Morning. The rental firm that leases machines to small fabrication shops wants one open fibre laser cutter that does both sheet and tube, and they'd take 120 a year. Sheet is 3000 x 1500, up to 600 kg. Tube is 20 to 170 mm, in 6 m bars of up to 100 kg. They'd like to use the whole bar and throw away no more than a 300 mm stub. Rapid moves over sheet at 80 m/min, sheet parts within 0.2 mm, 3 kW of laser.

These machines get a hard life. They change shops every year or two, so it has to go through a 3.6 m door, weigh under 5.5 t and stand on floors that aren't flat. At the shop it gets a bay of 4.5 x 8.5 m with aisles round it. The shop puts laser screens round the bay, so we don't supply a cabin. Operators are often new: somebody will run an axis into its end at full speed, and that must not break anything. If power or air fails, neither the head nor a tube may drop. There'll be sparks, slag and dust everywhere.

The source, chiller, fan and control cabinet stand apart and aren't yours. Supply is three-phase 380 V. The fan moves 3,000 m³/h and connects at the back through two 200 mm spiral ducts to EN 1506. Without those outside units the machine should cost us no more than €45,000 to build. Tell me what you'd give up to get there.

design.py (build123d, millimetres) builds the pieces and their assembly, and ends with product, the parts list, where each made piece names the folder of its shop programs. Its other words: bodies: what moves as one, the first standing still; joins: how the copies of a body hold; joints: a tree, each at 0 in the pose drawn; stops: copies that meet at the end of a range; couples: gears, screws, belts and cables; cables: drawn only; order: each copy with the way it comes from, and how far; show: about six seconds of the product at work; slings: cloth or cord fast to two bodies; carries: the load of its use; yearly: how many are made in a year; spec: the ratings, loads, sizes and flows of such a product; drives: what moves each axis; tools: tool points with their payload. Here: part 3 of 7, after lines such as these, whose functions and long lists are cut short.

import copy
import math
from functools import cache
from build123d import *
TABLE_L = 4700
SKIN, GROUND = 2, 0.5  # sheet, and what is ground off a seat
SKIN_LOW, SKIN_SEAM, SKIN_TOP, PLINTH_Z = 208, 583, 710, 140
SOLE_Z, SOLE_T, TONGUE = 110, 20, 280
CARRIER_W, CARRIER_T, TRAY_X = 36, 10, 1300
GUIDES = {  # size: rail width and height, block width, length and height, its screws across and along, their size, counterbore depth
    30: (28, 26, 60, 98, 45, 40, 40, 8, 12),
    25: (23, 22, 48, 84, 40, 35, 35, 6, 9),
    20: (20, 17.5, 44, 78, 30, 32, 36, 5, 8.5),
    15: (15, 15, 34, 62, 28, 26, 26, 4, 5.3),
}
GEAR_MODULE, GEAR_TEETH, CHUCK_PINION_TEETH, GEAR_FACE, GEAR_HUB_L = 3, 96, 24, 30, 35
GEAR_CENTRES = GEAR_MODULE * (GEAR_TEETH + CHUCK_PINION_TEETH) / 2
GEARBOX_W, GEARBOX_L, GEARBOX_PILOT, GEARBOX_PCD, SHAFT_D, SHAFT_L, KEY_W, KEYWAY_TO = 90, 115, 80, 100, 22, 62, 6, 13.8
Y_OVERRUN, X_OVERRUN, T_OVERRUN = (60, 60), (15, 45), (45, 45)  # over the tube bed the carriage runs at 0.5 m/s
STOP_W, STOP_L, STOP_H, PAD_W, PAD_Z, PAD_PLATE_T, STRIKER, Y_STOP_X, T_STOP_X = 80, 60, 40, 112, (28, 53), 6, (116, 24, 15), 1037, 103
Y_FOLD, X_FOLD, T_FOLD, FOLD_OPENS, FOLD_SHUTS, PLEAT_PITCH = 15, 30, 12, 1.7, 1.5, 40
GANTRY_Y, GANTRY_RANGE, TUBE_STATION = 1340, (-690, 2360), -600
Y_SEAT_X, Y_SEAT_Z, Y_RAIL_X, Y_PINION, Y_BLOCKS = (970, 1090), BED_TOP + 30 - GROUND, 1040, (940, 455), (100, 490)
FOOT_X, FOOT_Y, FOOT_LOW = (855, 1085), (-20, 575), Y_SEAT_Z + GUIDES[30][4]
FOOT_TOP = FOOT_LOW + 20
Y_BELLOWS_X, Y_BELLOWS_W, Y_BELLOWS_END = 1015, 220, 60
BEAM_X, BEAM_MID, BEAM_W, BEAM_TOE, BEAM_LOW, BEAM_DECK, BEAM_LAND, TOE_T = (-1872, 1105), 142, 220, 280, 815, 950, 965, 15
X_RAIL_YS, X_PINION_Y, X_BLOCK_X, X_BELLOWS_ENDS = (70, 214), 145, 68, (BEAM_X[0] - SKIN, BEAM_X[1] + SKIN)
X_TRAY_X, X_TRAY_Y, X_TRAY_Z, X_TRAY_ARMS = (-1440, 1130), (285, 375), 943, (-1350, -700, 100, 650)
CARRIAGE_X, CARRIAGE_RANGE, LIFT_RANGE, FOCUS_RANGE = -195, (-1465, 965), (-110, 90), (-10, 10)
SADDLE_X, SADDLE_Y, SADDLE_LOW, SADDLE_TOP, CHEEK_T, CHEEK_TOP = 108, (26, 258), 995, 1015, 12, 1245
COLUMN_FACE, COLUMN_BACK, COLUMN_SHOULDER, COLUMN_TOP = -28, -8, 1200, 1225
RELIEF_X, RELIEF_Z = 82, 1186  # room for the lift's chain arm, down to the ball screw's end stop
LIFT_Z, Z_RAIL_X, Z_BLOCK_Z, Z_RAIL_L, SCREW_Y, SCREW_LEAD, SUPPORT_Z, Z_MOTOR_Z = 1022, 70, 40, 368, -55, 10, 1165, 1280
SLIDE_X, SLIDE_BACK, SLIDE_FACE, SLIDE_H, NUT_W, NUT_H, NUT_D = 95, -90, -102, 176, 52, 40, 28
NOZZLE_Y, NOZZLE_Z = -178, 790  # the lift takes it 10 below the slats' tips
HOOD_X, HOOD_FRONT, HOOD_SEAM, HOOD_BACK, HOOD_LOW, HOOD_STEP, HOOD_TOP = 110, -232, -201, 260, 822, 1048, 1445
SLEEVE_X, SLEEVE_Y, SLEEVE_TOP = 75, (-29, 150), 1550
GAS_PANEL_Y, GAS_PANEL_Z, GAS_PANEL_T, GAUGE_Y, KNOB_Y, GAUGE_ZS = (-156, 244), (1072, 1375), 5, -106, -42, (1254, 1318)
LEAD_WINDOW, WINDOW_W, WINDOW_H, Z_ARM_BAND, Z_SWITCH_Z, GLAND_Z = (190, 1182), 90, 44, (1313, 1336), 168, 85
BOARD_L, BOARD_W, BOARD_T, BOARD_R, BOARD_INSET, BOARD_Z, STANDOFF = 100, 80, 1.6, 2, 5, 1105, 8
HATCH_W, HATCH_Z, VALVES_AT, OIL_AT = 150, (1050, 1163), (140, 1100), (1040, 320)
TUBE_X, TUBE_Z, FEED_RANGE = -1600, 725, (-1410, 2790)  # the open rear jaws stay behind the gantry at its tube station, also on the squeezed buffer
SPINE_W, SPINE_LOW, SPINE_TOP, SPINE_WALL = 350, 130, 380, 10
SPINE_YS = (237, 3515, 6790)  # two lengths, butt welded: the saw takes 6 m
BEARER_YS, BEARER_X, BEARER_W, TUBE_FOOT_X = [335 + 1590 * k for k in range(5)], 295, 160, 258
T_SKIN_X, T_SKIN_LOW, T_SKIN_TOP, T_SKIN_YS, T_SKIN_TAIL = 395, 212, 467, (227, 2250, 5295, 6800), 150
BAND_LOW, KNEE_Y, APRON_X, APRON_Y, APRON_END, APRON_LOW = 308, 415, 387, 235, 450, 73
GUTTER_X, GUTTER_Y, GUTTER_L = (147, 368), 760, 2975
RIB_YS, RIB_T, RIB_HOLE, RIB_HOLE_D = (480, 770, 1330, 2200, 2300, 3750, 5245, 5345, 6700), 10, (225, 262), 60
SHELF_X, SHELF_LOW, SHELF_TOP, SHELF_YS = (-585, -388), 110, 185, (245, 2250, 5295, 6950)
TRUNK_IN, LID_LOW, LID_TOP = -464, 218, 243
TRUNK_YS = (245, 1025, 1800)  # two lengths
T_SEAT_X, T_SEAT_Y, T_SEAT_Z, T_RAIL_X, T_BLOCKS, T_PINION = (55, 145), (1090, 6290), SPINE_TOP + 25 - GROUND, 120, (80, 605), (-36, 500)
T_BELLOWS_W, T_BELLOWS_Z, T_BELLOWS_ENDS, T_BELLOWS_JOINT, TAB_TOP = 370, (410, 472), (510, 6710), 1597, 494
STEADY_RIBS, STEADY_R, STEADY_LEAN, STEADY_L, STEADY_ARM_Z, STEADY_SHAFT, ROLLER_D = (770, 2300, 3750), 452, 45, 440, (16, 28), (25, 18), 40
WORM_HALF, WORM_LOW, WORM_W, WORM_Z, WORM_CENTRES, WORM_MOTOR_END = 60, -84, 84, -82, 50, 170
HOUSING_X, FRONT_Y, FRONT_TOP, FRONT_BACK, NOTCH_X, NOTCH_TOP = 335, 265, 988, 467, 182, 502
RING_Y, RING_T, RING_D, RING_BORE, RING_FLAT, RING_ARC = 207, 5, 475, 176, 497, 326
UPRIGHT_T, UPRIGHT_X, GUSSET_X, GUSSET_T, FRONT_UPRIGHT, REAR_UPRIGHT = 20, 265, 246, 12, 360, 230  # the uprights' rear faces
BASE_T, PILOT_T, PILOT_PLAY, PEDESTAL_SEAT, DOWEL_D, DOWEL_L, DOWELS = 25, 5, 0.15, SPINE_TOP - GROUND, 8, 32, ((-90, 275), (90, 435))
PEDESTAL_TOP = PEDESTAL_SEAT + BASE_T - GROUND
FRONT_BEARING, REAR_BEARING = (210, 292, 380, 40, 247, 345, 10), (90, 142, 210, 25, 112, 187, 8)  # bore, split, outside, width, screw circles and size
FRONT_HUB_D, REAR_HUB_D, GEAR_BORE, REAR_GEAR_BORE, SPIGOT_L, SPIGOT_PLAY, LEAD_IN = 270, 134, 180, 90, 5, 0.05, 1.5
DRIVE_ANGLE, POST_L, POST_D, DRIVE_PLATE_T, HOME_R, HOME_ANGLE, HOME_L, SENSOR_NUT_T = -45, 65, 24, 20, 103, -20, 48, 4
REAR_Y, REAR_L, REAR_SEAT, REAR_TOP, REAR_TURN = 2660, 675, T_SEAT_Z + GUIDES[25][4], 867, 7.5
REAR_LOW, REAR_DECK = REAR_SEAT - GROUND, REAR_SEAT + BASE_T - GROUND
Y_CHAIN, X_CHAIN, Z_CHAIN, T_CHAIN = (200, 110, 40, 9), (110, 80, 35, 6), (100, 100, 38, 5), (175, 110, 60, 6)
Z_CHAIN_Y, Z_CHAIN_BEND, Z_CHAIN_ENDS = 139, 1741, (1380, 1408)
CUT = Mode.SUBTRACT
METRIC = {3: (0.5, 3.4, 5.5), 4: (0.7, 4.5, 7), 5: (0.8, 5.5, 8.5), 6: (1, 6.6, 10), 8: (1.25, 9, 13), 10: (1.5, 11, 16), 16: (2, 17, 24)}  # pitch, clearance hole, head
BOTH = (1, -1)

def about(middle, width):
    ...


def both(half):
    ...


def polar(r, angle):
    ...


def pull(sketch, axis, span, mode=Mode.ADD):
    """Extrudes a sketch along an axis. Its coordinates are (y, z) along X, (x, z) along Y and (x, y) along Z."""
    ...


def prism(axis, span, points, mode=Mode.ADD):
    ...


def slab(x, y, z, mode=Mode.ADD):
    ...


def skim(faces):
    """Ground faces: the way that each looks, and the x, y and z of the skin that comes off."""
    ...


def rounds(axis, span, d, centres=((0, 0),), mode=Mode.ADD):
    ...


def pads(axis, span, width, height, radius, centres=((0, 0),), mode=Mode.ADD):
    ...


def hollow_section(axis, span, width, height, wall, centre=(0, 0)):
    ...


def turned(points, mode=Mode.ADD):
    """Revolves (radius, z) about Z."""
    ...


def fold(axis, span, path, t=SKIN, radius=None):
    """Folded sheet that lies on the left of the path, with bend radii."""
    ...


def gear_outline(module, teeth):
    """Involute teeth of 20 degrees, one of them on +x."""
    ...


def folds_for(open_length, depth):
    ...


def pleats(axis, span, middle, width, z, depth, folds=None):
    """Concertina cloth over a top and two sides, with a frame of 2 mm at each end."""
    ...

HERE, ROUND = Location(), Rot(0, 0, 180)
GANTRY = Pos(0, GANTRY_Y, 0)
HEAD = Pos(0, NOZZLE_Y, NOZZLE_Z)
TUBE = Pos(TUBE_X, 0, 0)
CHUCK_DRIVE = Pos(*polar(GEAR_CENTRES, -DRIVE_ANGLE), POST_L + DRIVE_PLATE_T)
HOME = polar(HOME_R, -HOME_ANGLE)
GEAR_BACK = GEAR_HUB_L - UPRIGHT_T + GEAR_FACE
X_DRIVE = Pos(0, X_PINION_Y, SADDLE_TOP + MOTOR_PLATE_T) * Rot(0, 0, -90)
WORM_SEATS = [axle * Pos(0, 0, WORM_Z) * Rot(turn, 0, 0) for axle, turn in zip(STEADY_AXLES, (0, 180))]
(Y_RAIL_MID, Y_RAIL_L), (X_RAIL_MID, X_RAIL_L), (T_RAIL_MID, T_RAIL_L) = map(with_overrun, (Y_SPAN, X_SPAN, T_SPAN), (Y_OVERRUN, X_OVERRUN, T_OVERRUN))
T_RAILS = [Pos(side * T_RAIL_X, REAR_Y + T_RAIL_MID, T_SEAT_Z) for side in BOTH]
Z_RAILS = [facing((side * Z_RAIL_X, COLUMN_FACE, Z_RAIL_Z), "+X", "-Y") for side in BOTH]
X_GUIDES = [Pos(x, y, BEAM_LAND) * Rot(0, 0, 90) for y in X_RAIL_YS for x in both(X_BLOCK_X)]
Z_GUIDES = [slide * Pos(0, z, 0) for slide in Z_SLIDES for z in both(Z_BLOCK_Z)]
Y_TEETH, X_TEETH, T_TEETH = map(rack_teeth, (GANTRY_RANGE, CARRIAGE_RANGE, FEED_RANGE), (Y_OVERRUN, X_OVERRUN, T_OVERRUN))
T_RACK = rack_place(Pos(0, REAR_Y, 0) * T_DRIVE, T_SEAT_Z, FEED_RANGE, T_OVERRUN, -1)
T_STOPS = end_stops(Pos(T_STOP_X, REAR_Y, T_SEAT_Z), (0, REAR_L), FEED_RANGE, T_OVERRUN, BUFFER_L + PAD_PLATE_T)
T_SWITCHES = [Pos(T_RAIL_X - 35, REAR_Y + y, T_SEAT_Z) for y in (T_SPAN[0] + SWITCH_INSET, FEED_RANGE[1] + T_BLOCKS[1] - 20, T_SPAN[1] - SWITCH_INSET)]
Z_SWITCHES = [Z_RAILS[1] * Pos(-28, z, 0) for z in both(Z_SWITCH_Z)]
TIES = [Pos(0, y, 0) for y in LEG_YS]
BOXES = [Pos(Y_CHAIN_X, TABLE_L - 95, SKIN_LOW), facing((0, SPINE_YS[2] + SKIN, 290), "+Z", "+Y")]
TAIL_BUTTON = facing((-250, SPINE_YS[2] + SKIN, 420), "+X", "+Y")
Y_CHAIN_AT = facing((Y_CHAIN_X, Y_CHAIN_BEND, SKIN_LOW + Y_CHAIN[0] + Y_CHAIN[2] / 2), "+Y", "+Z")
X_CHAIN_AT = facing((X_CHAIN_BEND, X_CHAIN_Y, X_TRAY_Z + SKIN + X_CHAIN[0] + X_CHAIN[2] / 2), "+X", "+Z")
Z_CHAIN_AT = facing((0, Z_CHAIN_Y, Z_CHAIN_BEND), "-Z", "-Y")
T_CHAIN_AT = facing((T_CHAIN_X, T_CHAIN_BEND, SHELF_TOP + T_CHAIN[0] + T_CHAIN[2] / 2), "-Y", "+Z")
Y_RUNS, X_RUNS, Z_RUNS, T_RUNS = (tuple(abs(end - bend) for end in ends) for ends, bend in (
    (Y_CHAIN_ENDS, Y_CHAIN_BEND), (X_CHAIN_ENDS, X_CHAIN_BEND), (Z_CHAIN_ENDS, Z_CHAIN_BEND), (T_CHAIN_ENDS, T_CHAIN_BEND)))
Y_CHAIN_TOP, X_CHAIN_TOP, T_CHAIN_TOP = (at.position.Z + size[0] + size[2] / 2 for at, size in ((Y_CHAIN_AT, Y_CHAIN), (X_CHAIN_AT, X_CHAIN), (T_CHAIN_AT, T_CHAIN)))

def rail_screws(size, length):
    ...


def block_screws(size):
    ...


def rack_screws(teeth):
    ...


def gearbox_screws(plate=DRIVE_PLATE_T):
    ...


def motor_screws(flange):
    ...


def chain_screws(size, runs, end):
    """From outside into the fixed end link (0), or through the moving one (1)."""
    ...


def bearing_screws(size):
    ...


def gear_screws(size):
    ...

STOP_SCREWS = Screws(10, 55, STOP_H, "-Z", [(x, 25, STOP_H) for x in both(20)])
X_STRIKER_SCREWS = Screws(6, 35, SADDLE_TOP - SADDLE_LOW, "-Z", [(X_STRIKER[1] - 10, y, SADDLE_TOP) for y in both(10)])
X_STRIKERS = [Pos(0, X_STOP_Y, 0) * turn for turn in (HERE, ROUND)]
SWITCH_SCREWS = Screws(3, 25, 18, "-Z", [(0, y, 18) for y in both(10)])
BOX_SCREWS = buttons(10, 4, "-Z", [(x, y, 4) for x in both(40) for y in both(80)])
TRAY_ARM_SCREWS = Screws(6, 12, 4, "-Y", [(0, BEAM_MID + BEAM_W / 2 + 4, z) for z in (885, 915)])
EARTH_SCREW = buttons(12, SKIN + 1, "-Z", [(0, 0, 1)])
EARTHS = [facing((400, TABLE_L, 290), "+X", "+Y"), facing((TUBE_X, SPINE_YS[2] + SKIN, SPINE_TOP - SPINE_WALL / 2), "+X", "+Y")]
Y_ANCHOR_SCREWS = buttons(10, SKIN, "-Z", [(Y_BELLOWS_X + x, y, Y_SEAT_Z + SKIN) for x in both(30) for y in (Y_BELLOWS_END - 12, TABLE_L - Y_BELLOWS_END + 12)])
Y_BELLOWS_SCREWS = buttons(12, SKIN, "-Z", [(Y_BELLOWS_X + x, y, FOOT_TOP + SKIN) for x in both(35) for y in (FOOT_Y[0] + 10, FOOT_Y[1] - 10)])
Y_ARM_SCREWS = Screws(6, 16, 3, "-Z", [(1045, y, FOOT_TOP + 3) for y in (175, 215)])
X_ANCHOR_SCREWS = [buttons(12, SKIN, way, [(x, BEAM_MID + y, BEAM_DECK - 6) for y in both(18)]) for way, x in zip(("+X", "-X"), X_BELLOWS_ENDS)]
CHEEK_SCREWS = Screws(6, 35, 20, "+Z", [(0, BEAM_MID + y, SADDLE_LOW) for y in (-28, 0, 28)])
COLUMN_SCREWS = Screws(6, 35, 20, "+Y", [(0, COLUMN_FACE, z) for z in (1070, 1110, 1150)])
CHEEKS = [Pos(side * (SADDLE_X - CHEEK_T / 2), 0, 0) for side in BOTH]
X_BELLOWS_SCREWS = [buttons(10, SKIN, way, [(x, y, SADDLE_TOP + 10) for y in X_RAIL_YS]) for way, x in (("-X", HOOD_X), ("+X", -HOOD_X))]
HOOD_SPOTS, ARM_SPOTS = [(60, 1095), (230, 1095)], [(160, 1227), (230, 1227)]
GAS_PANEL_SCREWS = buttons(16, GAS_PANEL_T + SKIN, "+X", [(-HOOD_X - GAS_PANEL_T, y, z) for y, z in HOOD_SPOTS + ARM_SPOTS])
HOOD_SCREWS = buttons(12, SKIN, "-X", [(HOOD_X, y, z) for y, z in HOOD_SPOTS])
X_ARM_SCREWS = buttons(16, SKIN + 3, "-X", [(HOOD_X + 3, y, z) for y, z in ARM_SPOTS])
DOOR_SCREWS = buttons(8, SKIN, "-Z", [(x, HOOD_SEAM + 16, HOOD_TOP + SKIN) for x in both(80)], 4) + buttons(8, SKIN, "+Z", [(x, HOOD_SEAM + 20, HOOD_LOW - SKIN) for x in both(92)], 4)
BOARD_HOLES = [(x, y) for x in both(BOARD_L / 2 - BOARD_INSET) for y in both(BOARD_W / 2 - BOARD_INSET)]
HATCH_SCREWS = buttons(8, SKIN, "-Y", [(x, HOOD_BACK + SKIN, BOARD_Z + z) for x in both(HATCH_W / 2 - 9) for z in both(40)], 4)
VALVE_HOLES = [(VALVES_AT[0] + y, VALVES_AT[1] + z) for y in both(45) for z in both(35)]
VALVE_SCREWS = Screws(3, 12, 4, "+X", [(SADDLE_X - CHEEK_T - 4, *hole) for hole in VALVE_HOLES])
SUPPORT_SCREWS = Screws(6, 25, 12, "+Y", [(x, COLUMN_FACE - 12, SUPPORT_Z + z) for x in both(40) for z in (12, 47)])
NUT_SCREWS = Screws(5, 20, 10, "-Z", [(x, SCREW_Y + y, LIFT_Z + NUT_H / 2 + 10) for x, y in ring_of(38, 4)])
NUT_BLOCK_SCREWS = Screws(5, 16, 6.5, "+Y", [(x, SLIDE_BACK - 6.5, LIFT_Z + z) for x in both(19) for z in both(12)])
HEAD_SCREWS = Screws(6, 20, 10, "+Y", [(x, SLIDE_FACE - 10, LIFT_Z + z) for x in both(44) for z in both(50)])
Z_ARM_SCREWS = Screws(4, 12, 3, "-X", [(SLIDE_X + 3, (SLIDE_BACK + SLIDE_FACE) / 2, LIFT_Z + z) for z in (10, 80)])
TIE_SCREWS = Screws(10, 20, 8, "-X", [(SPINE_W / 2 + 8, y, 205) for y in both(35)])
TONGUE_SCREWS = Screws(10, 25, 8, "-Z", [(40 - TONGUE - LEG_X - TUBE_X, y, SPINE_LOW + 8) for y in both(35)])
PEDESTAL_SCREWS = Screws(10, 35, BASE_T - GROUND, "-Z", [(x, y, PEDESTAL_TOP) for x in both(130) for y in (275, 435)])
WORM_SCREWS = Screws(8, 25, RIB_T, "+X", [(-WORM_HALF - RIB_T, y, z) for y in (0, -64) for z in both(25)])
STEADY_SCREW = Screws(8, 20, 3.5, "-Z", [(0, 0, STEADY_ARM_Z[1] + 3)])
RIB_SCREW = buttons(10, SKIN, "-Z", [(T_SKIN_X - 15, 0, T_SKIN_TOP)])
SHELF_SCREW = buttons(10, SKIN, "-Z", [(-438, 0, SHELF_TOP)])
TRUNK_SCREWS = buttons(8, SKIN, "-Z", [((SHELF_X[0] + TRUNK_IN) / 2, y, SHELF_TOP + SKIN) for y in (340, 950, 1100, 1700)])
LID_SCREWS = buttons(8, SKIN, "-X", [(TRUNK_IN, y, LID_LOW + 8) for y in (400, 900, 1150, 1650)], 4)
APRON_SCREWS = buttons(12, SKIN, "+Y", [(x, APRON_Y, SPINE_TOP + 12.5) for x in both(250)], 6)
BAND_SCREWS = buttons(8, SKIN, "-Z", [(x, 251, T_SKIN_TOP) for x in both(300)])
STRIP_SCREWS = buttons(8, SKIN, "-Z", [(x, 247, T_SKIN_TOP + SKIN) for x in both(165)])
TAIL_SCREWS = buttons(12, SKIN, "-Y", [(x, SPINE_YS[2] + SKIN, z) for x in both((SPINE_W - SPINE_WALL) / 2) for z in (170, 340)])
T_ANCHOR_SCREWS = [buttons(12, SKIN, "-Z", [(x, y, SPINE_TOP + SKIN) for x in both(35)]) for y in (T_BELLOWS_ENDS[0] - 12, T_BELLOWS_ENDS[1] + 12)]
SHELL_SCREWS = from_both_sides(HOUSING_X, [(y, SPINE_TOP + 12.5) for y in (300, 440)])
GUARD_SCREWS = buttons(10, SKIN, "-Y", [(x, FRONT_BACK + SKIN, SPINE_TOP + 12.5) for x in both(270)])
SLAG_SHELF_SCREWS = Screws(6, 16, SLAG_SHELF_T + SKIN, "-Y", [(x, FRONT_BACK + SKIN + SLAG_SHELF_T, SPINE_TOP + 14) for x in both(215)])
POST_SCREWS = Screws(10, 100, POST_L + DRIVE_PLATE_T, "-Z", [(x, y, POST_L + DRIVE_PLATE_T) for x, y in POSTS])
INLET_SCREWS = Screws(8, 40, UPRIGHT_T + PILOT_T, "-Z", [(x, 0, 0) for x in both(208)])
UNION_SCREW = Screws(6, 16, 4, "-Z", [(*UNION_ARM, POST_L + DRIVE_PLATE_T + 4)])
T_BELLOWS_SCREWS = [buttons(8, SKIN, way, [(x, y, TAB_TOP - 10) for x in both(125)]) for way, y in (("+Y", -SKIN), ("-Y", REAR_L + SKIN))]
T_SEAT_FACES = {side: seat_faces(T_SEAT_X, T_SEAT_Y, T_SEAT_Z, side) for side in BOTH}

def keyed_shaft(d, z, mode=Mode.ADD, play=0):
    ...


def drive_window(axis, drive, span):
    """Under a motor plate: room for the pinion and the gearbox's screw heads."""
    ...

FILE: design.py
@cache
def make_gantry_chain_arm():
    over = SKIN_TOP + 18
    with BuildPart() as arm:
        fold("Y", (160, 230), [(1030, FOOT_TOP), (1095, FOOT_TOP), (1095, over), (1176, over), (1176, Y_CHAIN_TOP), (TRAY_X - 5, Y_CHAIN_TOP)], 3)
        Y_ARM_SCREWS.clear()
        chain_screws(Y_CHAIN, Y_RUNS, 1).at(Y_CHAIN_AT).seen_from(GANTRY).clear()
    return arm.part


@cache
def make_tray_arm():
    back = BEAM_MID + BEAM_W / 2
    with BuildPart() as arm:
        fold("X", both(20), [(X_TRAY_Y[1] - 10, X_TRAY_Z), (back, X_TRAY_Z), (back, 870)], 4)
        TRAY_ARM_SCREWS.clear()
    return arm.part


@cache
def make_carriage_tray():
    with BuildPart() as tray:
        fold("X", X_TRAY_X, [(X_TRAY_Y[0], X_TRAY_Z), (X_TRAY_Y[1], X_TRAY_Z), (X_TRAY_Y[1], X_TRAY_Z + 35)])
        chain_screws(X_CHAIN, X_RUNS, 0).at(X_CHAIN_AT).clear()
    return tray.part


@cache
def make_gantry_bellows(rear):
    fixed, moving, way = (TABLE_L - Y_BELLOWS_END, GANTRY_Y + FOOT_Y[1], 1) if rear else (Y_BELLOWS_END, GANTRY_Y + FOOT_Y[0], -1)
    with BuildPart() as bellows:
        slab(both(44), (fixed - way * SKIN, fixed), (Y_SEAT_Z, SKIN_TOP - 2))
        slab(both(44), (fixed, fixed + way * 22), (Y_SEAT_Z, Y_SEAT_Z + SKIN))
        slab(both(68), (moving, moving - way * 20), (FOOT_TOP, FOOT_TOP + SKIN))
        for screws in (Y_ANCHOR_SCREWS, Y_BELLOWS_SCREWS.at(GANTRY)):
            screws.at(Pos(-Y_BELLOWS_X, 0, 0)).clear()
        pleats("Y", (fixed, moving), 0, Y_BELLOWS_W, (Y_SEAT_Z + 5, SKIN_TOP), Y_FOLD)
    return bellows.part


@cache
def make_carriage_bellows(right):
    way, width, top = 1 if right else -1, BEAM_W + 16, SADDLE_TOP - 1
    fixed, moving = X_BELLOWS_ENDS[right], CARRIAGE_X + way * SADDLE_X
    folds = folds_for(abs(moving + CARRIAGE_RANGE[not right] - fixed) + X_OVERRUN[not right], X_FOLD)
    with BuildPart() as bellows:
        slab((fixed - way * SKIN, fixed), about(BEAM_MID, 56), (BEAM_DECK - 14, top - 2))
        slab((moving, moving + way * SKIN), about(BEAM_MID, width), (top - 2, top + 20))
        X_ANCHOR_SCREWS[right].clear()
        X_BELLOWS_SCREWS[not right].at(Pos(CARRIAGE_X, 0, 0)).clear()
        pleats("X", (fixed, moving), BEAM_MID, width, (BEAM_DECK + 3, top), X_FOLD, folds)
    return bellows.part


# ---------------------------------------------------------------- carriage, lift and head
@cache
def make_saddle():
    with BuildPart() as saddle:
        pads("Z", (SADDLE_LOW, SADDLE_TOP), 2 * SADDLE_X, SADDLE_Y[1] - SADDLE_Y[0], 2, [(0, BEAM_MID)])
        drive_window("Carriage", X_DRIVE, (SADDLE_LOW, SADDLE_TOP))
        for screws in (X_STRIKER_SCREWS.at(*X_STRIKERS), block_screws(20).at(*X_GUIDES), CHEEK_SCREWS.at(*CHEEKS)):
            screws.clear()
    return saddle.part


@cache
def make_cheek():
    with BuildPart() as cheek:
        prism("X", both(CHEEK_T / 2), [(SADDLE_Y[0], SADDLE_TOP), (SADDLE_Y[1] - 3, SADDLE_TOP), (SADDLE_Y[1] - 3, CHEEK_TOP, 4), (110, CHEEK_TOP), (65, RELIEF_Z, 12), (COLUMN_BACK, RELIEF_Z), (COLUMN_BACK, HOOD_STEP), (SADDLE_Y[0], HOOD_STEP, 9)])
        pads("X", both(CHEEK_T / 2), WINDOW_W, WINDOW_H, 9, [LEAD_WINDOW], CUT)  # way for the leads
        rounds("X", both(CHEEK_T / 2), 5, HOOD_SPOTS + ARM_SPOTS + [(y, SADDLE_TOP + 10) for y in X_RAIL_YS], CUT)
        rounds("X", both(CHEEK_T / 2), 3, VALVE_HOLES, CUT)
        CHEEK_SCREWS.tap()
        COLUMN_SCREWS.tap()
    return cheek.part


@cache
def make_column():
    with BuildPart() as column:
        half = [(SADDLE_X, HOOD_LOW, 2), (SADDLE_X, COLUMN_SHOULDER, 2), (52, COLUMN_SHOULDER, 9), (52, COLUMN_TOP, 4)]
        relief = [(SADDLE_X, RELIEF_Z, 2), (RELIEF_X, RELIEF_Z, 9), (RELIEF_X, COLUMN_SHOULDER, 2)]
        prism("Y", (COLUMN_FACE, COLUMN_BACK), half[:1] + relief + half[2:] + [(-x, z, r) for x, z, r in half[::-1]])
        COLUMN_SCREWS.at(*CHEEKS).clear()
        for screws in (rail_screws(15, Z_RAIL_L).at(*Z_RAILS), SUPPORT_SCREWS, SWITCH_SCREWS.at(*Z_SWITCHES)):
            screws.tap(COLUMN_BACK - COLUMN_FACE)
    return column.part


@cache
def make_slide_spacer():
    with BuildPart() as spacer:
        slab(both(18), both(Z_BLOCK_Z + 25), (GUIDES[15][4], COLUMN_FACE - SLIDE_BACK))
        block_screws(15).at(*[Pos(0, y, 0) for y in both(Z_BLOCK_Z)]).clear()
    return spacer.part


@cache
def make_slide():
    with BuildPart() as slide:
        pads("Y", (SLIDE_FACE, SLIDE_BACK), 2 * SLIDE_X, SLIDE_H, 3, [(0, LIFT_Z)])
        block_screws(15).at(*Z_GUIDES).clear()
        NUT_BLOCK_SCREWS.counterbore(5.5)
        HEAD_SCREWS.tap(SLIDE_BACK - SLIDE_FACE)
        Z_ARM_SCREWS.tap()
    return slide.part


@cache
def make_nut_block():
    with BuildPart() as block:
        pads("Z", about(LIFT_Z, NUT_H), NUT_W, COLUMN_FACE - 3 - SLIDE_BACK, 2, [(0, (SLIDE_BACK + COLUMN_FACE - 3) / 2)])
        rounds("Z", about(LIFT_Z, NUT_H), NUT_D, [(0, SCREW_Y)], CUT)
        NUT_SCREWS.tap()
        NUT_BLOCK_SCREWS.tap()
    return block.part


@cache
def make_ball_screw():
    with BuildPart() as screw:
        turned([(0, -288), (12, -288), (12, -285), (8, -285), (8, 0), (6, 0), (6, 60), (5, 60), (5, 80), (0, 80)])
        slab((4, 5), both(5), (64, 80), CUT)  # flat for the coupling
    return screw.part


@cache
def make_ball_nut():
    with BuildPart() as nut:
        rounds("Z", (-NUT_H / 2, NUT_H / 2), NUT_D - 0.03)
        rounds("Z", (NUT_H / 2, NUT_H / 2 + 10), 48)
        rounds("Z", both(NUT_H), 16.1, mode=CUT)
        NUT_SCREWS.at(Pos(0, -SCREW_Y, -LIFT_Z)).clear()
    return nut.part


@cache
def make_screw_support():
    """Motor bracket with a pair of angular-contact bearings."""
    top = Z_MOTOR_Z - SUPPORT_Z
    with BuildPart() as support:
        slab(both(31), (-31, COLUMN_FACE - SCREW_Y), (0, top))
        slab(both(48), (COLUMN_FACE - SCREW_Y - 12, COLUMN_FACE - SCREW_Y), (3, 56))
        pads("Z", (top - 14, top), 62, 62, 4)
        turned([(0, 0), (9.05, 0), (9.05, 5), (14.05, 5), (14.05, 25), (9.05, 25), (9.05, 35), (19, 35), (19, top - 4), (25.02, top - 4), (25.02, top), (0, top)], CUT)
        slab(both(16), (-31, 0), (40, top - 16), CUT)
        SUPPORT_SCREWS.at(Pos(0, -SCREW_Y, -SUPPORT_Z)).clear()
        motor_screws(60).at(Pos(0, 0, top)).socket()
    return support.part


@cache
def make_support_sleeve():
    with BuildPart() as sleeve:
        turned([(6, 0), (9, 0), (9, 5.05), (14, 5.05), (14, 24.95), (9, 24.95), (9, 36), (12, 36), (12, 50), (6, 50)])
    return sleeve.part


@cache
def make_coupling():
    with BuildPart() as coupling:
        turned([(0, 65), (15, 65), (15, 78), (13, 78), (13, 87), (15, 87), (15, 100), (0, 100)])
        rounds("Z", (65, 80), 10, mode=CUT)
        slab((4, 6), both(4), (65, 80))
        keyed_shaft(14, (85, 100), CUT)
    return coupling.part


@cache
def make_head():
    """Fibre socket, collimator, focus drive, window drawers and capacitive sensor, from the top down."""
    back, lugs = SLIDE_FACE - NOZZLE_Y, LIFT_Z - NOZZLE_Z
    with BuildPart() as head:
        turned([(0, 26), (17, 26), (17, 36), (20, 36), (28, 58), (28, 85), (0, 85)])
        pads("Z", (85, 330), 70, 70, 6)
        slab(both(35), (20, back), (140, 320))
        pads("Y", (back - 10, back), 104, 20, 6, [(0, lugs + z) for z in both(50)])
        turned([(0, 330), (18, 330), (18, 345), (23, 345), (23, 380), (12, 385), (12, 425), (7, 440), (0, 440)])
        pads("Y", (-39, -30), 56, 14, 3, [(0, z) for z in (100, 122, 300)])
        rounds("Y", (-43, -39), 8, [(x, z) for x in both(20) for z in (100, 122, 300)])
        rounds("Z", (330, 345), 12, [(x, y) for x in both(26) for y in both(26)])  # gas, water and signal ports
        turned([(0, 26), (6, 26), (15, 85), (15, 190), (23.05, 190), (23.05, 250), (15, 250), (15, 325), (0, 325)], CUT)
        HEAD_SCREWS.seen_from(HEAD).clear()
    return head.part


@cache
def make_focus_lens():
    with BuildPart() as lens:
        turned([(0, 216), (15, 218), (15, 200), (23, 200), (23, 240), (15, 240), (15, 222), (0, 224)])
    return lens.part


@cache
def make_ceramic_ring():
    with BuildPart() as ring:
        turned([(5, 14), (14, 14), (14, 26), (5, 26)])
    return ring.part


@cache
def make_nozzle():
    with BuildPart() as nozzle:
        turned([(0.8, 0), (2.5, 0), (14, 9), (14, 14), (4, 14)])
    return nozzle.part


@cache
def make_lift_chain_arm():
    web, (low, high), top = Z_CHAIN_Y - Z_CHAIN[0] - Z_CHAIN[2] / 2, Z_ARM_BAND, Z_CHAIN_ENDS[1] + 45
    with BuildPart() as arm:
        fold("Z", (low, high), [(SLIDE_X + 3, SLIDE_BACK), (SLIDE_X + 3, web), (-Z_CHAIN[1] / 2, web)], 3)
        prism("X", (SLIDE_X, SLIDE_X + 3), [(SLIDE_BACK + 3, LIFT_Z), (SLIDE_BACK + 3, low - 30), (SLIDE_BACK + 33, low), (SLIDE_BACK + 33, high), (SLIDE_FACE - 22, high, 8), (SLIDE_FACE - 22, LIFT_Z, 8)])
        slab(both(Z_CHAIN[1] / 2), (web - 3, web), (low, top))
        pads("Y", (web - 3, web), 70, 56, 6, [(45, high + 28)], CUT)  # way for fibre and hoses
        Z_ARM_SCREWS.clear()
        chain_screws(Z_CHAIN, Z_RUNS, 1).at(Z_CHAIN_AT).clear()
    return arm.part


def hood_wall(side):
    inside, outside = side * (HOOD_X - SKIN), side * HOOD_X
    back = HOOD_BACK - 5 if side < 0 else HOOD_BACK - SKIN
    top = HOOD_TOP - SKIN if side < 0 else HOOD_TOP - 5
    prism("X", (inside, outside), [(HOOD_SEAM, HOOD_LOW + 5), (COLUMN_FACE, HOOD_LOW + 5), (COLUMN_FACE, HOOD_STEP), (back, HOOD_STEP), (back, top), (HOOD_SEAM, top)])
    fold("Y", (HOOD_SEAM, HOOD_SEAM + 40), [(side * 82, HOOD_LOW), (outside, HOOD_LOW), (outside, HOOD_LOW + 30)][::side])
    DOOR_SCREWS.clinch()


@cache
def make_hood_left():
    with BuildPart() as wall:
        fold("Z", (HOOD_STEP, HOOD_TOP - SKIN), [(HOOD_X, HOOD_BACK), (-HOOD_X, HOOD_BACK), (-HOOD_X, 200)])
        hood_wall(-1)
        GAS_PANEL_SCREWS.clear()
        gas_fittings((-HOOD_X, SKIN - HOOD_X))
        chain_screws(Z_CHAIN, Z_RUNS, 0).at(Z_CHAIN_AT).clear()
        pads("Y", (HOOD_BACK - SKIN, HOOD_BACK), BOARD_L + 10, BOARD_W + 16, 3, [(0, BOARD_Z + 3)], CUT)  # for the terminal board
        HATCH_SCREWS.clinch()
    return wall.part


@cache
def make_service_hatch():
    """Comes off with the terminal board on it."""
    span = (HOOD_BACK, HOOD_BACK + SKIN)
    with BuildPart() as hatch:
        pads("Y", span, HATCH_W, HATCH_Z[1] - HATCH_Z[0], 4, [(0, sum(HATCH_Z) / 2)])
        rounds("Y", span, 4.2, [(x, BOARD_Z + z) for x, z in BOARD_HOLES], CUT)
        HATCH_SCREWS.clear()
    return hatch.part


@cache
def make_hood_right():
    with BuildPart() as wall:
        fold("Y", (HOOD_SEAM, HOOD_BACK - SKIN), [(HOOD_X, HOOD_TOP - 50), (HOOD_X, HOOD_TOP), (-HOOD_X, HOOD_TOP)])
        hood_wall(1)
        HOOD_SCREWS.clear()
        X_ARM_SCREWS.clear()
        pads("X", (HOOD_X - SKIN, HOOD_X), WINDOW_W, WINDOW_H, 9, [LEAD_WINDOW], CUT)
        for y, deep in ((Z_CHAIN_Y - Z_CHAIN[0] - 15, 92), (HOOD_BACK - 12, 70)):
            pads("Z", (HOOD_TOP - SKIN, HOOD_TOP), Z_CHAIN[1] + 20, deep, 5, [(0, y)], CUT)
    return wall.part


@cache
def make_chain_sleeve():
    """One of two like halves."""
    half = (SLEEVE_Y[1] - SLEEVE_Y[0]) / 2
    with BuildPart() as sleeve:
        fold("Z", (HOOD_TOP, SLEEVE_TOP), [(-SLEEVE_X, half - SKIN), (-SLEEVE_X, -half), (SLEEVE_X, -half)])
    return sleeve.part


@cache
def make_hood_door():
    low, top = HOOD_LOW - SKIN, HOOD_TOP + SKIN
    with BuildPart() as door:
        fold("Z", (low + 5, top - 5), [(-HOOD_X, HOOD_SEAM - 0.5), (-HOOD_X, HOOD_FRONT), (HOOD_X, HOOD_FRONT), (HOOD_X, HOOD_SEAM - 0.5)])
        fold("X", both(HOOD_X - 5), [(HOOD_SEAM + 28, top), (HOOD_FRONT, top), (HOOD_FRONT, low), (HOOD_SEAM + 32, low)])
        pads("Z", (low, low + SKIN), 130, 80, 6, [(0, HOOD_FRONT + 50)], CUT)
        DOOR_SCREWS.clear()
    return door.part


def gas_fittings(span):
    rounds("X", span, 16.5, [(y, z) for y in (GAUGE_Y, KNOB_Y) for z in GAUGE_ZS], CUT)


@cache
def make_gas_panel():
    span = (-HOOD_X - GAS_PANEL_T, -HOOD_X)
    with BuildPart() as panel:
        pads("X", span, GAS_PANEL_Y[1] - GAS_PANEL_Y[0], GAS_PANEL_Z[1] - GAS_PANEL_Z[0], 2, [(sum(GAS_PANEL_Y) / 2, sum(GAS_PANEL_Z) / 2)])
        GAS_PANEL_SCREWS.clear()
        gas_fittings(span)
    return panel.part


@cache
def make_gauge():
    with BuildPart() as gauge:
        turned([(0, -26), (8, -26), (8, 0), (25, 0), (25, 12, 2), (19, 12), (18, 9), (0, 9)])
    return gauge.part


@cache
def make_gauge_dial():
    with BuildPart() as dial:
        rounds("Z", (9, 10), 30)
    return dial.part


@cache
def make_regulator():
    with BuildPart() as regulator:
        turned([(0, -34), (8, -34), (8, 0), (12, 0), (12, 6), (14, 6), (14, 28, 3), (0, 28)])
    return regulator.part


@cache
def make_gas_valves():
    with BuildPart() as valves:
        inside = SADDLE_X - CHEEK_T
        pads("X", (inside - 4, inside), 100, 80, 4, [VALVES_AT])
        slab((inside - 26, inside - 4), about(VALVES_AT[0], 76), (VALVES_AT[1] - 36, VALVES_AT[1]))
        pads("Z", (VALVES_AT[1], VALVES_AT[1] + 38), 22, 30, 4, [(inside - 15, VALVES_AT[0] + y) for y in both(19)])
        VALVE_SCREWS.clear()
    return valves.part


@cache
def make_terminal_board():
    with BuildPart() as board:
        pads("Z", (0, BOARD_T), BOARD_L, BOARD_W, BOARD_R)
        rounds("Z", (0, BOARD_T), 3.2, BOARD_HOLES, CUT)
    return board.part


@cache
def make_standoff():
    with BuildPart() as standoff:
        turned([(1.5, 0), (2.1, 0), (2.1, STANDOFF), (1.5, STANDOFF)])
    return standoff.part


@cache
def make_carriage_chain_arm():
    top, end, front, back = X_CHAIN_TOP + 3, 290 - CARRIAGE_X, 138, X_TRAY_Y[1] + 3
    with BuildPart() as arm:
        fold("X", (HOOD_X + 8, end), [(back, top - 40), (back, top), (front, top), (front, top - 40)], 3)
        fold("Y", (front + 8, HOOD_BACK - 12), [(HOOD_X, CHEEK_TOP), (HOOD_X, X_CHAIN_TOP), (end, X_CHAIN_TOP)], 3)
        X_ARM_SCREWS.clear()
        chain_screws(X_CHAIN, X_RUNS, 1).at(Pos(-CARRIAGE_X, 0, 0) * X_CHAIN_AT).clear()
    return arm.part


# ---------------------------------------------------------------- tube bed: a weldment
SPINE_FACES = [("+Z", both(SPINE_W / 2), (SPINE_YS[0], FRONT_BACK + 1), (PEDESTAL_SEAT, SPINE_TOP))]  # ground with the feed seats


@cache
def make_spine(rear):
    with BuildPart() as spine:
        hollow_section("Y", SPINE_YS[rear:rear + 2], SPINE_W, SPINE_TOP - SPINE_LOW, SPINE_WALL, (0, (SPINE_LOW + SPINE_TOP) / 2))
        for screws in (TIE_SCREWS.at(*TIES), PEDESTAL_SCREWS, T_ANCHOR_SCREWS[rear]):
            screws.tap(SPINE_WALL)
        if rear:
            TAIL_SCREWS.tap()
            EARTH_SCREW.at(EARTHS[1]).seen_from(TUBE).tap()
        else:
            skim(SPINE_FACES)
            rounds("Z", (SPINE_TOP - SPINE_WALL, SPINE_TOP), DOWEL_D, DOWELS, CUT)
    return spine.part


@cache
def make_bearer():
    with BuildPart() as bearer:
        slab(both(BEARER_X), both(BEARER_W / 2), (SOLE_Z, SPINE_LOW))
        rounds("Z", (SOLE_Z, SPINE_LOW), 20, [(x, 0) for x in both(TUBE_FOOT_X)], CUT)  # M20 for the levelling feet
    return bearer.part

@cache
def make_feed_seat(side):
    with BuildPart() as seat:
        slab([side * x for x in T_SEAT_X], T_SEAT_Y, (SPINE_TOP, T_SEAT_Z + GROUND))
        skim(T_SEAT_FACES[side])
        rail_screws(25, T_RAIL_L).at(T_RAILS[side < 0]).tap()
        for screws in [STOP_SCREWS.at(*T_STOPS), SWITCH_SCREWS.at(*T_SWITCHES)] if side > 0 else [rack_screws(T_TEETH).at(T_RACK)]:
            screws.tap()
    return seat.part


@cache
def make_rib(shelf):
    """Carries a skin, and on the left the chain shelf too; each has the holes for a steady."""
    root, face, low, top = SPINE_W / 2, T_SKIN_X - SKIN, T_SKIN_LOW + SKIN, T_SKIN_TOP - SKIN
    arm = [(345, low), (345, SHELF_TOP - SKIN), (-SHELF_X[0] - 5, SHELF_TOP - SKIN), (-SHELF_X[0] - 5, 155), (root, 155)] if shelf else [(root, low)]
    with BuildPart() as rib:
        prism("Y", both(RIB_T / 2), [(root, SPINE_TOP), (GUTTER_X[1], SPINE_TOP), (GUTTER_X[1], top), (face - 3, top), (face, top - 3), (face, low), *arm])
        rounds("Y", both(RIB_T / 2), RIB_HOLE_D, [RIB_HOLE], CUT)
        WORM_SCREWS.at(WORM_SEATS[0]).clear()
        RIB_SCREW.tap()
        if shelf:
            SHELF_SCREW.at(ROUND).tap()
    return rib.part


@cache
def make_gutter(rear, side):
    start, floor = GUTTER_Y + GUTTER_L * rear, (SPINE_TOP, SPINE_TOP + SKIN)
    with BuildPart() as gutter:
        fold("Y", (start, start + GUTTER_L), [(GUTTER_X[0], SPINE_TOP), (GUTTER_X[1], SPINE_TOP), (GUTTER_X[1], REAR_LOW)])
        pads("Z", floor, 150, 2 * WORM_HALF + 6, 3, [(275, y + RIB_T / 2 + WORM_HALF) for y in STEADY_RIBS], CUT)  # for the steadies' gear motors
        rounds("X", (GUTTER_X[1] - SKIN, GUTTER_X[1]), 36, [(y + RIB_T / 2 + WORM_HALF, REAR_LOW) for y in STEADY_RIBS], CUT)  # screw and key reach their arms
        if side > 0 and not rear:
            rounds("Z", floor, 24, [(spot.position.X, spot.position.Y) for spot in TONGUE_SCREWS.at(*TIES[1:])], CUT)  # screw and key reach the bed ties
        if side < 0:
            mirror(about=Plane.YZ, mode=Mode.REPLACE)
    return gutter.part


@cache
def make_worm_motor():
    with BuildPart() as case:
        pads("Z", both(WORM_W / 2), 2 * WORM_HALF, WORM_HALF - WORM_LOW, 10, [(0, (WORM_HALF + WORM_LOW) / 2)])
        pads("X", (WORM_HALF - 10, WORM_MOTOR_END), 57, 57, 5, [(-WORM_CENTRES, 0)])  # NEMA 23 with its driver
        rounds("Z", both(WORM_W / 2), 30.1, mode=CUT)
        rounds("Z", both(15.1), 80.1, mode=CUT)
        WORM_SCREWS.socket()
    return case.part


def two_flats(span, play=0, mode=Mode.ADD):
    d, flats = STEADY_SHAFT
    with BuildSketch() as sketch:
        Circle((d + play) / 2)
        Rectangle(2 * d, flats + play, mode=Mode.INTERSECT)
    pull(sketch.sketch, "Z", span, mode)


@cache
def make_worm_shaft():
    with BuildPart() as shaft:
        rounds("Z", (WORM_Z - WORM_W / 2, STEADY_ARM_Z[0]), 30)
        rounds("Z", about(WORM_Z, 30), 80)
        two_flats((STEADY_ARM_Z[0], STEADY_ARM_Z[1] - 0.5))
        STEADY_SCREW.socket()
    return shaft.part


@cache
def make_steady_arm():
    """Folds into the gutter, so that the rear carriage passes over it."""
    with BuildPart() as arm:
        prism("Z", STEADY_ARM_Z, [(-24, -22, 20), (STEADY_L + 13, -13, 12), (STEADY_L + 13, 13, 12), (-24, 22, 20)])
        two_flats(STEADY_ARM_Z, 0.2, CUT)
        rounds("Z", STEADY_ARM_Z, 10, [(STEADY_L, 0)], CUT)  # M10 for the roller's stud
    return arm.part


@cache
def make_roller_stud():
    seat, end = STEADY_ARM_Z
    with BuildPart() as stud:
        turned([(0, -8), (11, -8), (11, -5), (8, -5), (8, seat - 1.9), (11, seat - 1.9), (11, seat), (5, seat), (5, end), (0, end)])
    return stud.part


@cache
def make_steady_roller():
    top = STEADY_ARM_Z[0] - 2
    with BuildPart() as roller:
        turned([(11.2, -9), (ROLLER_D / 2, -9, 2), (ROLLER_D / 2, top, 2), (8.04, top), (8.04, -4.9), (11.2, -4.9)])
    return roller.part


@cache
def make_bed_tie():
    with BuildPart() as tie:
        fold("Y", both(60), [(SPINE_W / 2, 240), (SPINE_W / 2, SPINE_LOW), (T_SKIN_X - 15, SPINE_LOW)], 8)
        TIE_SCREWS.clear()
        TONGUE_SCREWS.clear()
    return tie.part


@cache
def make_tube_skin(part, side):
    start, end = T_SKIN_YS[part] + 1, T_SKIN_YS[part + 1] - 1
    tail = end + T_SKIN_TAIL * (part == 2)
    with BuildPart() as skin:
        fold("Y", (start, tail), [(T_SKIN_X, T_SKIN_LOW), (T_SKIN_X, T_SKIN_TOP), (T_SKIN_X - 25, T_SKIN_TOP)])
        if part == 0:
            prism("X", (0, T_SKIN_X), [(start, T_SKIN_LOW), (KNEE_Y, T_SKIN_LOW), (start, BAND_LOW)], CUT)
        if part == 2:
            prism("X", (0, T_SKIN_X), [(end, T_SKIN_TOP), (end, T_SKIN_TOP - 5), (tail, T_SKIN_LOW + 15), (tail, T_SKIN_TOP)], CUT)
        RIB_SCREW.at(*[Pos(0, y, 0) for y in RIB_YS]).clear()
        if side < 0:
            mirror(about=Plane.YZ, mode=Mode.REPLACE)
    return skin.part


@cache
def make_apron():
    top = T_SKIN_TOP - SKIN
    with BuildPart() as apron:
        fold("Z", (APRON_LOW, 440), [(-APRON_X, APRON_END), (-APRON_X, APRON_Y), (APRON_X, APRON_Y), (APRON_X, APRON_END)])
        for x in both(300):
            fold("X", about(x, 100), [(FRONT_Y - 2, top), (APRON_Y, top), (APRON_Y, 400)])
        APRON_SCREWS.clear()
        BAND_SCREWS.clinch()
    return apron.part


@cache
def make_front_band():
    front = T_SKIN_YS[0] - SKIN
    with BuildPart() as band:
        fold("X", both(T_SKIN_X - 26), [(FRONT_Y - 1, T_SKIN_TOP), (front, T_SKIN_TOP), (front, BAND_LOW)])
        slab(both(T_SKIN_X), (front, front + SKIN), (BAND_LOW, T_SKIN_TOP - 8))
        BAND_SCREWS.clear()
        STRIP_SCREWS.clinch()
    return band.part


@cache
def make_notch_strip():
    with BuildPart() as strip:
        fold("X", both(NOTCH_X - 2), [(238, T_SKIN_TOP), (FRONT_Y - 1, T_SKIN_TOP), (FRONT_Y - 1, TAB_TOP)])
        STRIP_SCREWS.clear()
    return strip.part


@cache
def make_tail_cap():
    face = SPINE_YS[2] + SKIN
    with BuildPart() as cap:
        fold("X", both(T_SKIN_X - 32), [(face, SHELF_TOP + 5), (face, T_SKIN_TOP), (T_BELLOWS_ENDS[1] + 26, T_SKIN_TOP)])
        slab(both(SPINE_W / 2 + 15), (face - SKIN, face), (SPINE_LOW, SHELF_TOP + 5))
        TAIL_SCREWS.clear()
        EARTH_SCREW.at(EARTHS[1]).seen_from(TUBE).clear()
        BOX_SCREWS.at(BOXES[1]).clinch()
        rounds("Y", (face - SKIN, face), RIB_HOLE_D, [(x, RIB_HOLE[1]) for x in both(RIB_HOLE[0])], CUT)
        rounds("Y", (face - SKIN, face), 22.5, [(TAIL_BUTTON.position.X, TAIL_BUTTON.position.Z)], CUT)
    return cap.part


@cache
def make_chain_shelf(part):
    start, end = SHELF_YS[part:part + 2]
    with BuildPart() as shelf:
        fold("Y", (start + (1 if part else SKIN), end - (SKIN if part == 2 else 1)), [(SHELF_X[1], SHELF_TOP), (SHELF_X[0], SHELF_TOP), (SHELF_X[0], SHELF_LOW)])
        if part == 0:
            TRUNK_SCREWS.clinch()
            chain_screws(T_CHAIN, T_RUNS, 0).at(T_CHAIN_AT).clear()
        SHELF_SCREW.at(*[Pos(0, y, 0) for y in RIB_YS]).clear()
    return shelf.part


@cache
def make_shelf_end():
    with BuildPart() as end:
        prism("Y", (0, SKIN), [(SHELF_X[1], SHELF_LOW), (SHELF_X[1], SHELF_TOP), (SHELF_X[0], SHELF_TOP, 2 * SKIN), (SHELF_X[0], SHELF_LOW)])
    return end.part


@cache
def make_trunking(rear):
    left, right, top, front = SHELF_X[0] + SKIN, TRUNK_IN - SKIN, LID_TOP - 9, TRUNK_YS[0] + 3
    with BuildPart() as trunking:
        fold("Y", TRUNK_YS[1:] if rear else (front + 5, TRUNK_YS[1]), [(left, top), (left, SHELF_TOP), (right, SHELF_TOP), (right, top)])
        if not rear:
            fold("X", (left + 5, right - 5), [(front, top), (front, SHELF_TOP), (front + 50, SHELF_TOP)])
            pads("X", (right - SKIN, right), 180, 80, 5, [(660, SHELF_TOP + 51)], CUT)  # way for the leads
        TRUNK_SCREWS.clear()
        LID_SCREWS.clinch()
    return trunking.part


@cache
def make_trunking_lid(rear):
    front = TRUNK_YS[0] - SKIN
    with BuildPart() as lid:
        fold("Y", TRUNK_YS[1:] if rear else (front + 7, TRUNK_YS[1]), [(TRUNK_IN, LID_LOW), (TRUNK_IN, LID_TOP), (SHELF_X[0], LID_TOP), (SHELF_X[0], LID_LOW)], radius=4)
        if not rear:
            fold("X", (SHELF_X[0] + 7, TRUNK_IN - 7), [(front + 50, LID_TOP), (front, LID_TOP), (front, LID_LOW)], radius=4)
        LID_SCREWS.clear()
    return lid.part


@cache
def make_feed_bellows(rear):
    way = 1 if rear else -1
    fixed, moving = T_BELLOWS_ENDS[rear], REAR_Y + REAR_L * rear
    with BuildPart() as bellows:
        slab(both(48), (fixed - way * SKIN, fixed), (SPINE_TOP, T_BELLOWS_Z[1] - 2))
        slab(both(48), (fixed, fixed + way * 22), (SPINE_TOP, SPINE_TOP + SKIN))
        tab = fixed - SKIN if rear else T_BELLOWS_JOINT
        for y in (moving + way, tab + 1):
            slab(both(T_BELLOWS_W / 2), about(y, SKIN), (T_BELLOWS_Z[1] - 12, TAB_TOP))
        rounds("Y", (tab - 3, tab), 12, [(x, TAB_TOP - 10) for x in both(125)])
        T_ANCHOR_SCREWS[rear].clear()
        T_BELLOWS_SCREWS[rear].at(Pos(0, REAR_Y, 0)).clear()
        pleats("Y", (fixed, moving), 0, T_BELLOWS_W, T_BELLOWS_Z, T_FOLD)
    return bellows.part


# ---------------------------------------------------------------- chucks
# Pedestal and rear carriage are stress relieved; their soles are ground, and from these the bearing seats are milled.
# The pedestal is set true to a test bar in the rear chuck, then reamed and dowelled to the spine.
PEDESTAL_FACES = [("-Z", both(SPINE_W / 2 - 10), (SPINE_YS[0], FRONT_BACK), (PEDESTAL_SEAT - GROUND, PEDESTAL_SEAT))]
REAR_BASE_FACES = [("-Z", about(side * T_STOP_X, STRIKER[0] + 4), (0, REAR_L), (REAR_LOW, REAR_SEAT)) for side in BOTH]


@cache
def make_pedestal_base():
    with BuildPart() as base:
        pads("Z", (PEDESTAL_TOP - BASE_T, PEDESTAL_TOP), 2 * (HOUSING_X - SKIN), FRONT_BACK - SPINE_YS[0], 6, [(0, (SPINE_YS[0] + FRONT_BACK) / 2)])
        skim(PEDESTAL_FACES)
        rounds("Z", (PEDESTAL_SEAT, PEDESTAL_TOP), DOWEL_D, DOWELS, CUT)
        PEDESTAL_SCREWS.clear()
        for screws in (SHELL_SCREWS, GUARD_SCREWS, APRON_SCREWS, SLAG_SHELF_SCREWS):
            screws.tap()
    return base.part


@cache
def make_upright(rear):
    """In the chuck's datum, where y points down. A recess centres the bearing, which is clocked true before its screws are tightened."""
    bearing, foot, top = (REAR_BEARING, TUBE_Z - REAR_DECK, -128) if rear else (FRONT_BEARING, TUBE_Z - PEDESTAL_TOP, -228)
    half = [(UPRIGHT_X, foot), (UPRIGHT_X, top + 110, 20), (UPRIGHT_X - 110, top, 20)]
    face, pilot = -UPRIGHT_T - PILOT_T, (bearing[2] + PILOT_PLAY) / 2
    with BuildPart() as upright:
        prism("Z", (face, 0), half + [(-x, *rest) for x, *rest in half[::-1]])
        turned([(0, face), (pilot + 0.5, face), (pilot, face + 0.5), (pilot, -UPRIGHT_T), (0, -UPRIGHT_T)], CUT)
        rounds("Z", (face, 0), bearing[1] + 4, mode=CUT)
        bearing_screws(bearing).tap(UPRIGHT_T)
        POST_SCREWS.tap(-face)
        if not rear:
            INLET_SCREWS.clear()
    return upright.part


@cache
def make_gusset(rear):
    long, high = (150, 260) if rear else (90, 400)
    with BuildPart() as gusset:
        prism("X", both(GUSSET_T / 2), [(12, 0), (long, 0), (long, 15), (15, high), (0, high), (0, 12)])
    return gusset.part


@cache
def make_bearing_ring(size, inner):
    bore, split, outside, width, pcd, _, d = size
    face, middle = -UPRIGHT_T - width, -UPRIGHT_T - width / 2
    race = lambda r: [(r, face), (r, middle - 5), (r + 5, middle), (r, middle + 5), (r, -UPRIGHT_T)]
    with BuildPart() as ring:
        if inner:
            turned([(bore / 2, -UPRIGHT_T), (bore / 2, face), *race(split / 2 - 0.05)])
            gear_screws(size).clear()
        else:
            turned([(outside / 2, -UPRIGHT_T), (outside / 2, face), *race(split / 2 + 0.05)])
            bearing_screws(size).counterbore(d + 2)
    return ring.part


def gear_hub(bearing, d):
    """From the teeth to a spigot in the bearing's inner ring."""
    face, spigot, nose = GEAR_BACK - GEAR_FACE, bearing[0] / 2 - SPIGOT_PLAY, -UPRIGHT_T - SPIGOT_L
    turned([(0, face), (d / 2, face), (d / 2, -UPRIGHT_T), (spigot, -UPRIGHT_T), (spigot, nose + 1), (spigot - 1, nose), (0, nose)])


@cache
def make_chuck_gear(rear):
    bore, nose = (REAR_GEAR_BORE / 2, GEAR_BACK - GEAR_FACE) if rear else (GEAR_BORE / 2, -UPRIGHT_T - SPIGOT_L)
    with BuildPart() as gear:
        pull(gear_outline(GEAR_MODULE, GEAR_TEETH), "Z", (GEAR_BACK - GEAR_FACE, GEAR_BACK))
        if not rear:
            gear_hub(FRONT_BEARING, FRONT_HUB_D)
        turned([(0, nose), (bore + LEAD_IN, nose), (bore, nose + LEAD_IN), (bore, GEAR_BACK), (0, GEAR_BACK)], CUT)
        gear_screws(REAR_BEARING if rear else FRONT_BEARING).clear()
        rounds("Z", (GEAR_BACK - 6, GEAR_BACK), 14, [(HOME_R, 0)], CUT)  # home mark
    return gear.part


@cache
def make_rear_hub():
    boss = REAR_GEAR_BORE / 2 - SPIGOT_PLAY
    with BuildPart() as hub:
        gear_hub(REAR_BEARING, REAR_HUB_D)
        turned([(0, GEAR_BACK - GEAR_FACE), (boss, GEAR_BACK - GEAR_FACE), (boss, GEAR_BACK - 1), (boss - 1, GEAR_BACK), (0, GEAR_BACK)])
        rounds("Z", (-UPRIGHT_T - SPIGOT_L, GEAR_BACK), 17.5, mode=CUT)
        rounds("Z", (GEAR_BACK - 20, GEAR_BACK), 20, mode=CUT)  # M20 for the rotary union
        gear_screws(REAR_BEARING).clear()
    return hub.part


@cache
def make_drive_post():
    with BuildPart() as post:
        rounds("Z", (0, POST_L), POST_D)
        rounds("Z", (0, POST_L), METRIC[10][1], mode=CUT)
    return post.part


@cache
def make_drive_plate():
    span = (POST_L, POST_L + DRIVE_PLATE_T)
    with BuildPart() as plate:
        prism("Z", span, [(30, 232, 15), (232, 232, 15), (232, 20, 15), (90, 20, 6), (72, 72, 30), (30, 95, 10)])
        rounds("Z", span, GEARBOX_PILOT + 0.6, [polar(GEAR_CENTRES, -DRIVE_ANGLE)], CUT)
        rounds("Z", span, 12, [HOME], CUT)  # M12 x 1 for the home sensor
        gearbox_screws().at(CHUCK_DRIVE).clear()
        POST_SCREWS.clear()
        UNION_SCREW.tap(DRIVE_PLATE_T)
    return plate.part


@cache
def make_home_sensor():
    with BuildPart() as sensor:
        turned([(0, 0), (6, 0), (6, HOME_L - 6), (4, HOME_L - 6), (4, HOME_L), (0, HOME_L)])
    return sensor.part


FRONT_FACE = RING_Y + RING_T + 4 - FRONT_UPRIGHT
FRONT_JAWS = [Rot(0, 0, 90 * k) * Pos(0, 0, FRONT_FACE + 31 + 18 * (k % 2)) for k in range(4)]


@cache
def make_front_chuck():
    seat = -UPRIGHT_T - FRONT_BEARING[3]
    spigot = FRONT_BEARING[0] / 2 - SPIGOT_PLAY
    with BuildPart() as chuck:
        turned([(RING_BORE / 2, FRONT_FACE), (210, FRONT_FACE), (210, seat - 22), (196, seat - 22), (196, seat - 3), (FRONT_HUB_D / 2, seat - 3), (FRONT_HUB_D / 2, seat), (spigot, seat), (spigot, seat + SPIGOT_L), (RING_BORE / 2, seat + SPIGOT_L)])
        with Locations(*[jaw * Pos(134, 0, 0) for jaw in FRONT_JAWS]):
            Box(116, 50.1, 52.1, mode=CUT)
        gear_screws(FRONT_BEARING).socket()
    return chuck.part


@cache
def make_front_jaw():
    """Two rollers in a row let the tube run through and hold a parted length level; the next jaw's pass between them."""
    grip = RING_BORE / 2
    with BuildPart() as jaw:
        slab((grip + 26, 192), both(25), both(26))
        pads("X", (grip + 3, grip + 26), 6, 16, 0, [(y, z) for y in both(22) for z in both(18)])
        rounds("Y", both(19), 17, [(grip + 8.5, z) for z in both(17.5)])
    return jaw.part


@cache
def make_air_inlet():
    seat = -UPRIGHT_T - FRONT_BEARING[3]
    with BuildPart() as inlet:
        turned([(196.1, seat - 21.5), (220, seat - 21.5), (220, seat - 4), (196.1, seat - 4)])
        rounds("Z", (seat - 4, -UPRIGHT_T - PILOT_T), 20, [(x, 0) for x in both(208)])
        INLET_SCREWS.socket()
    return inlet.part
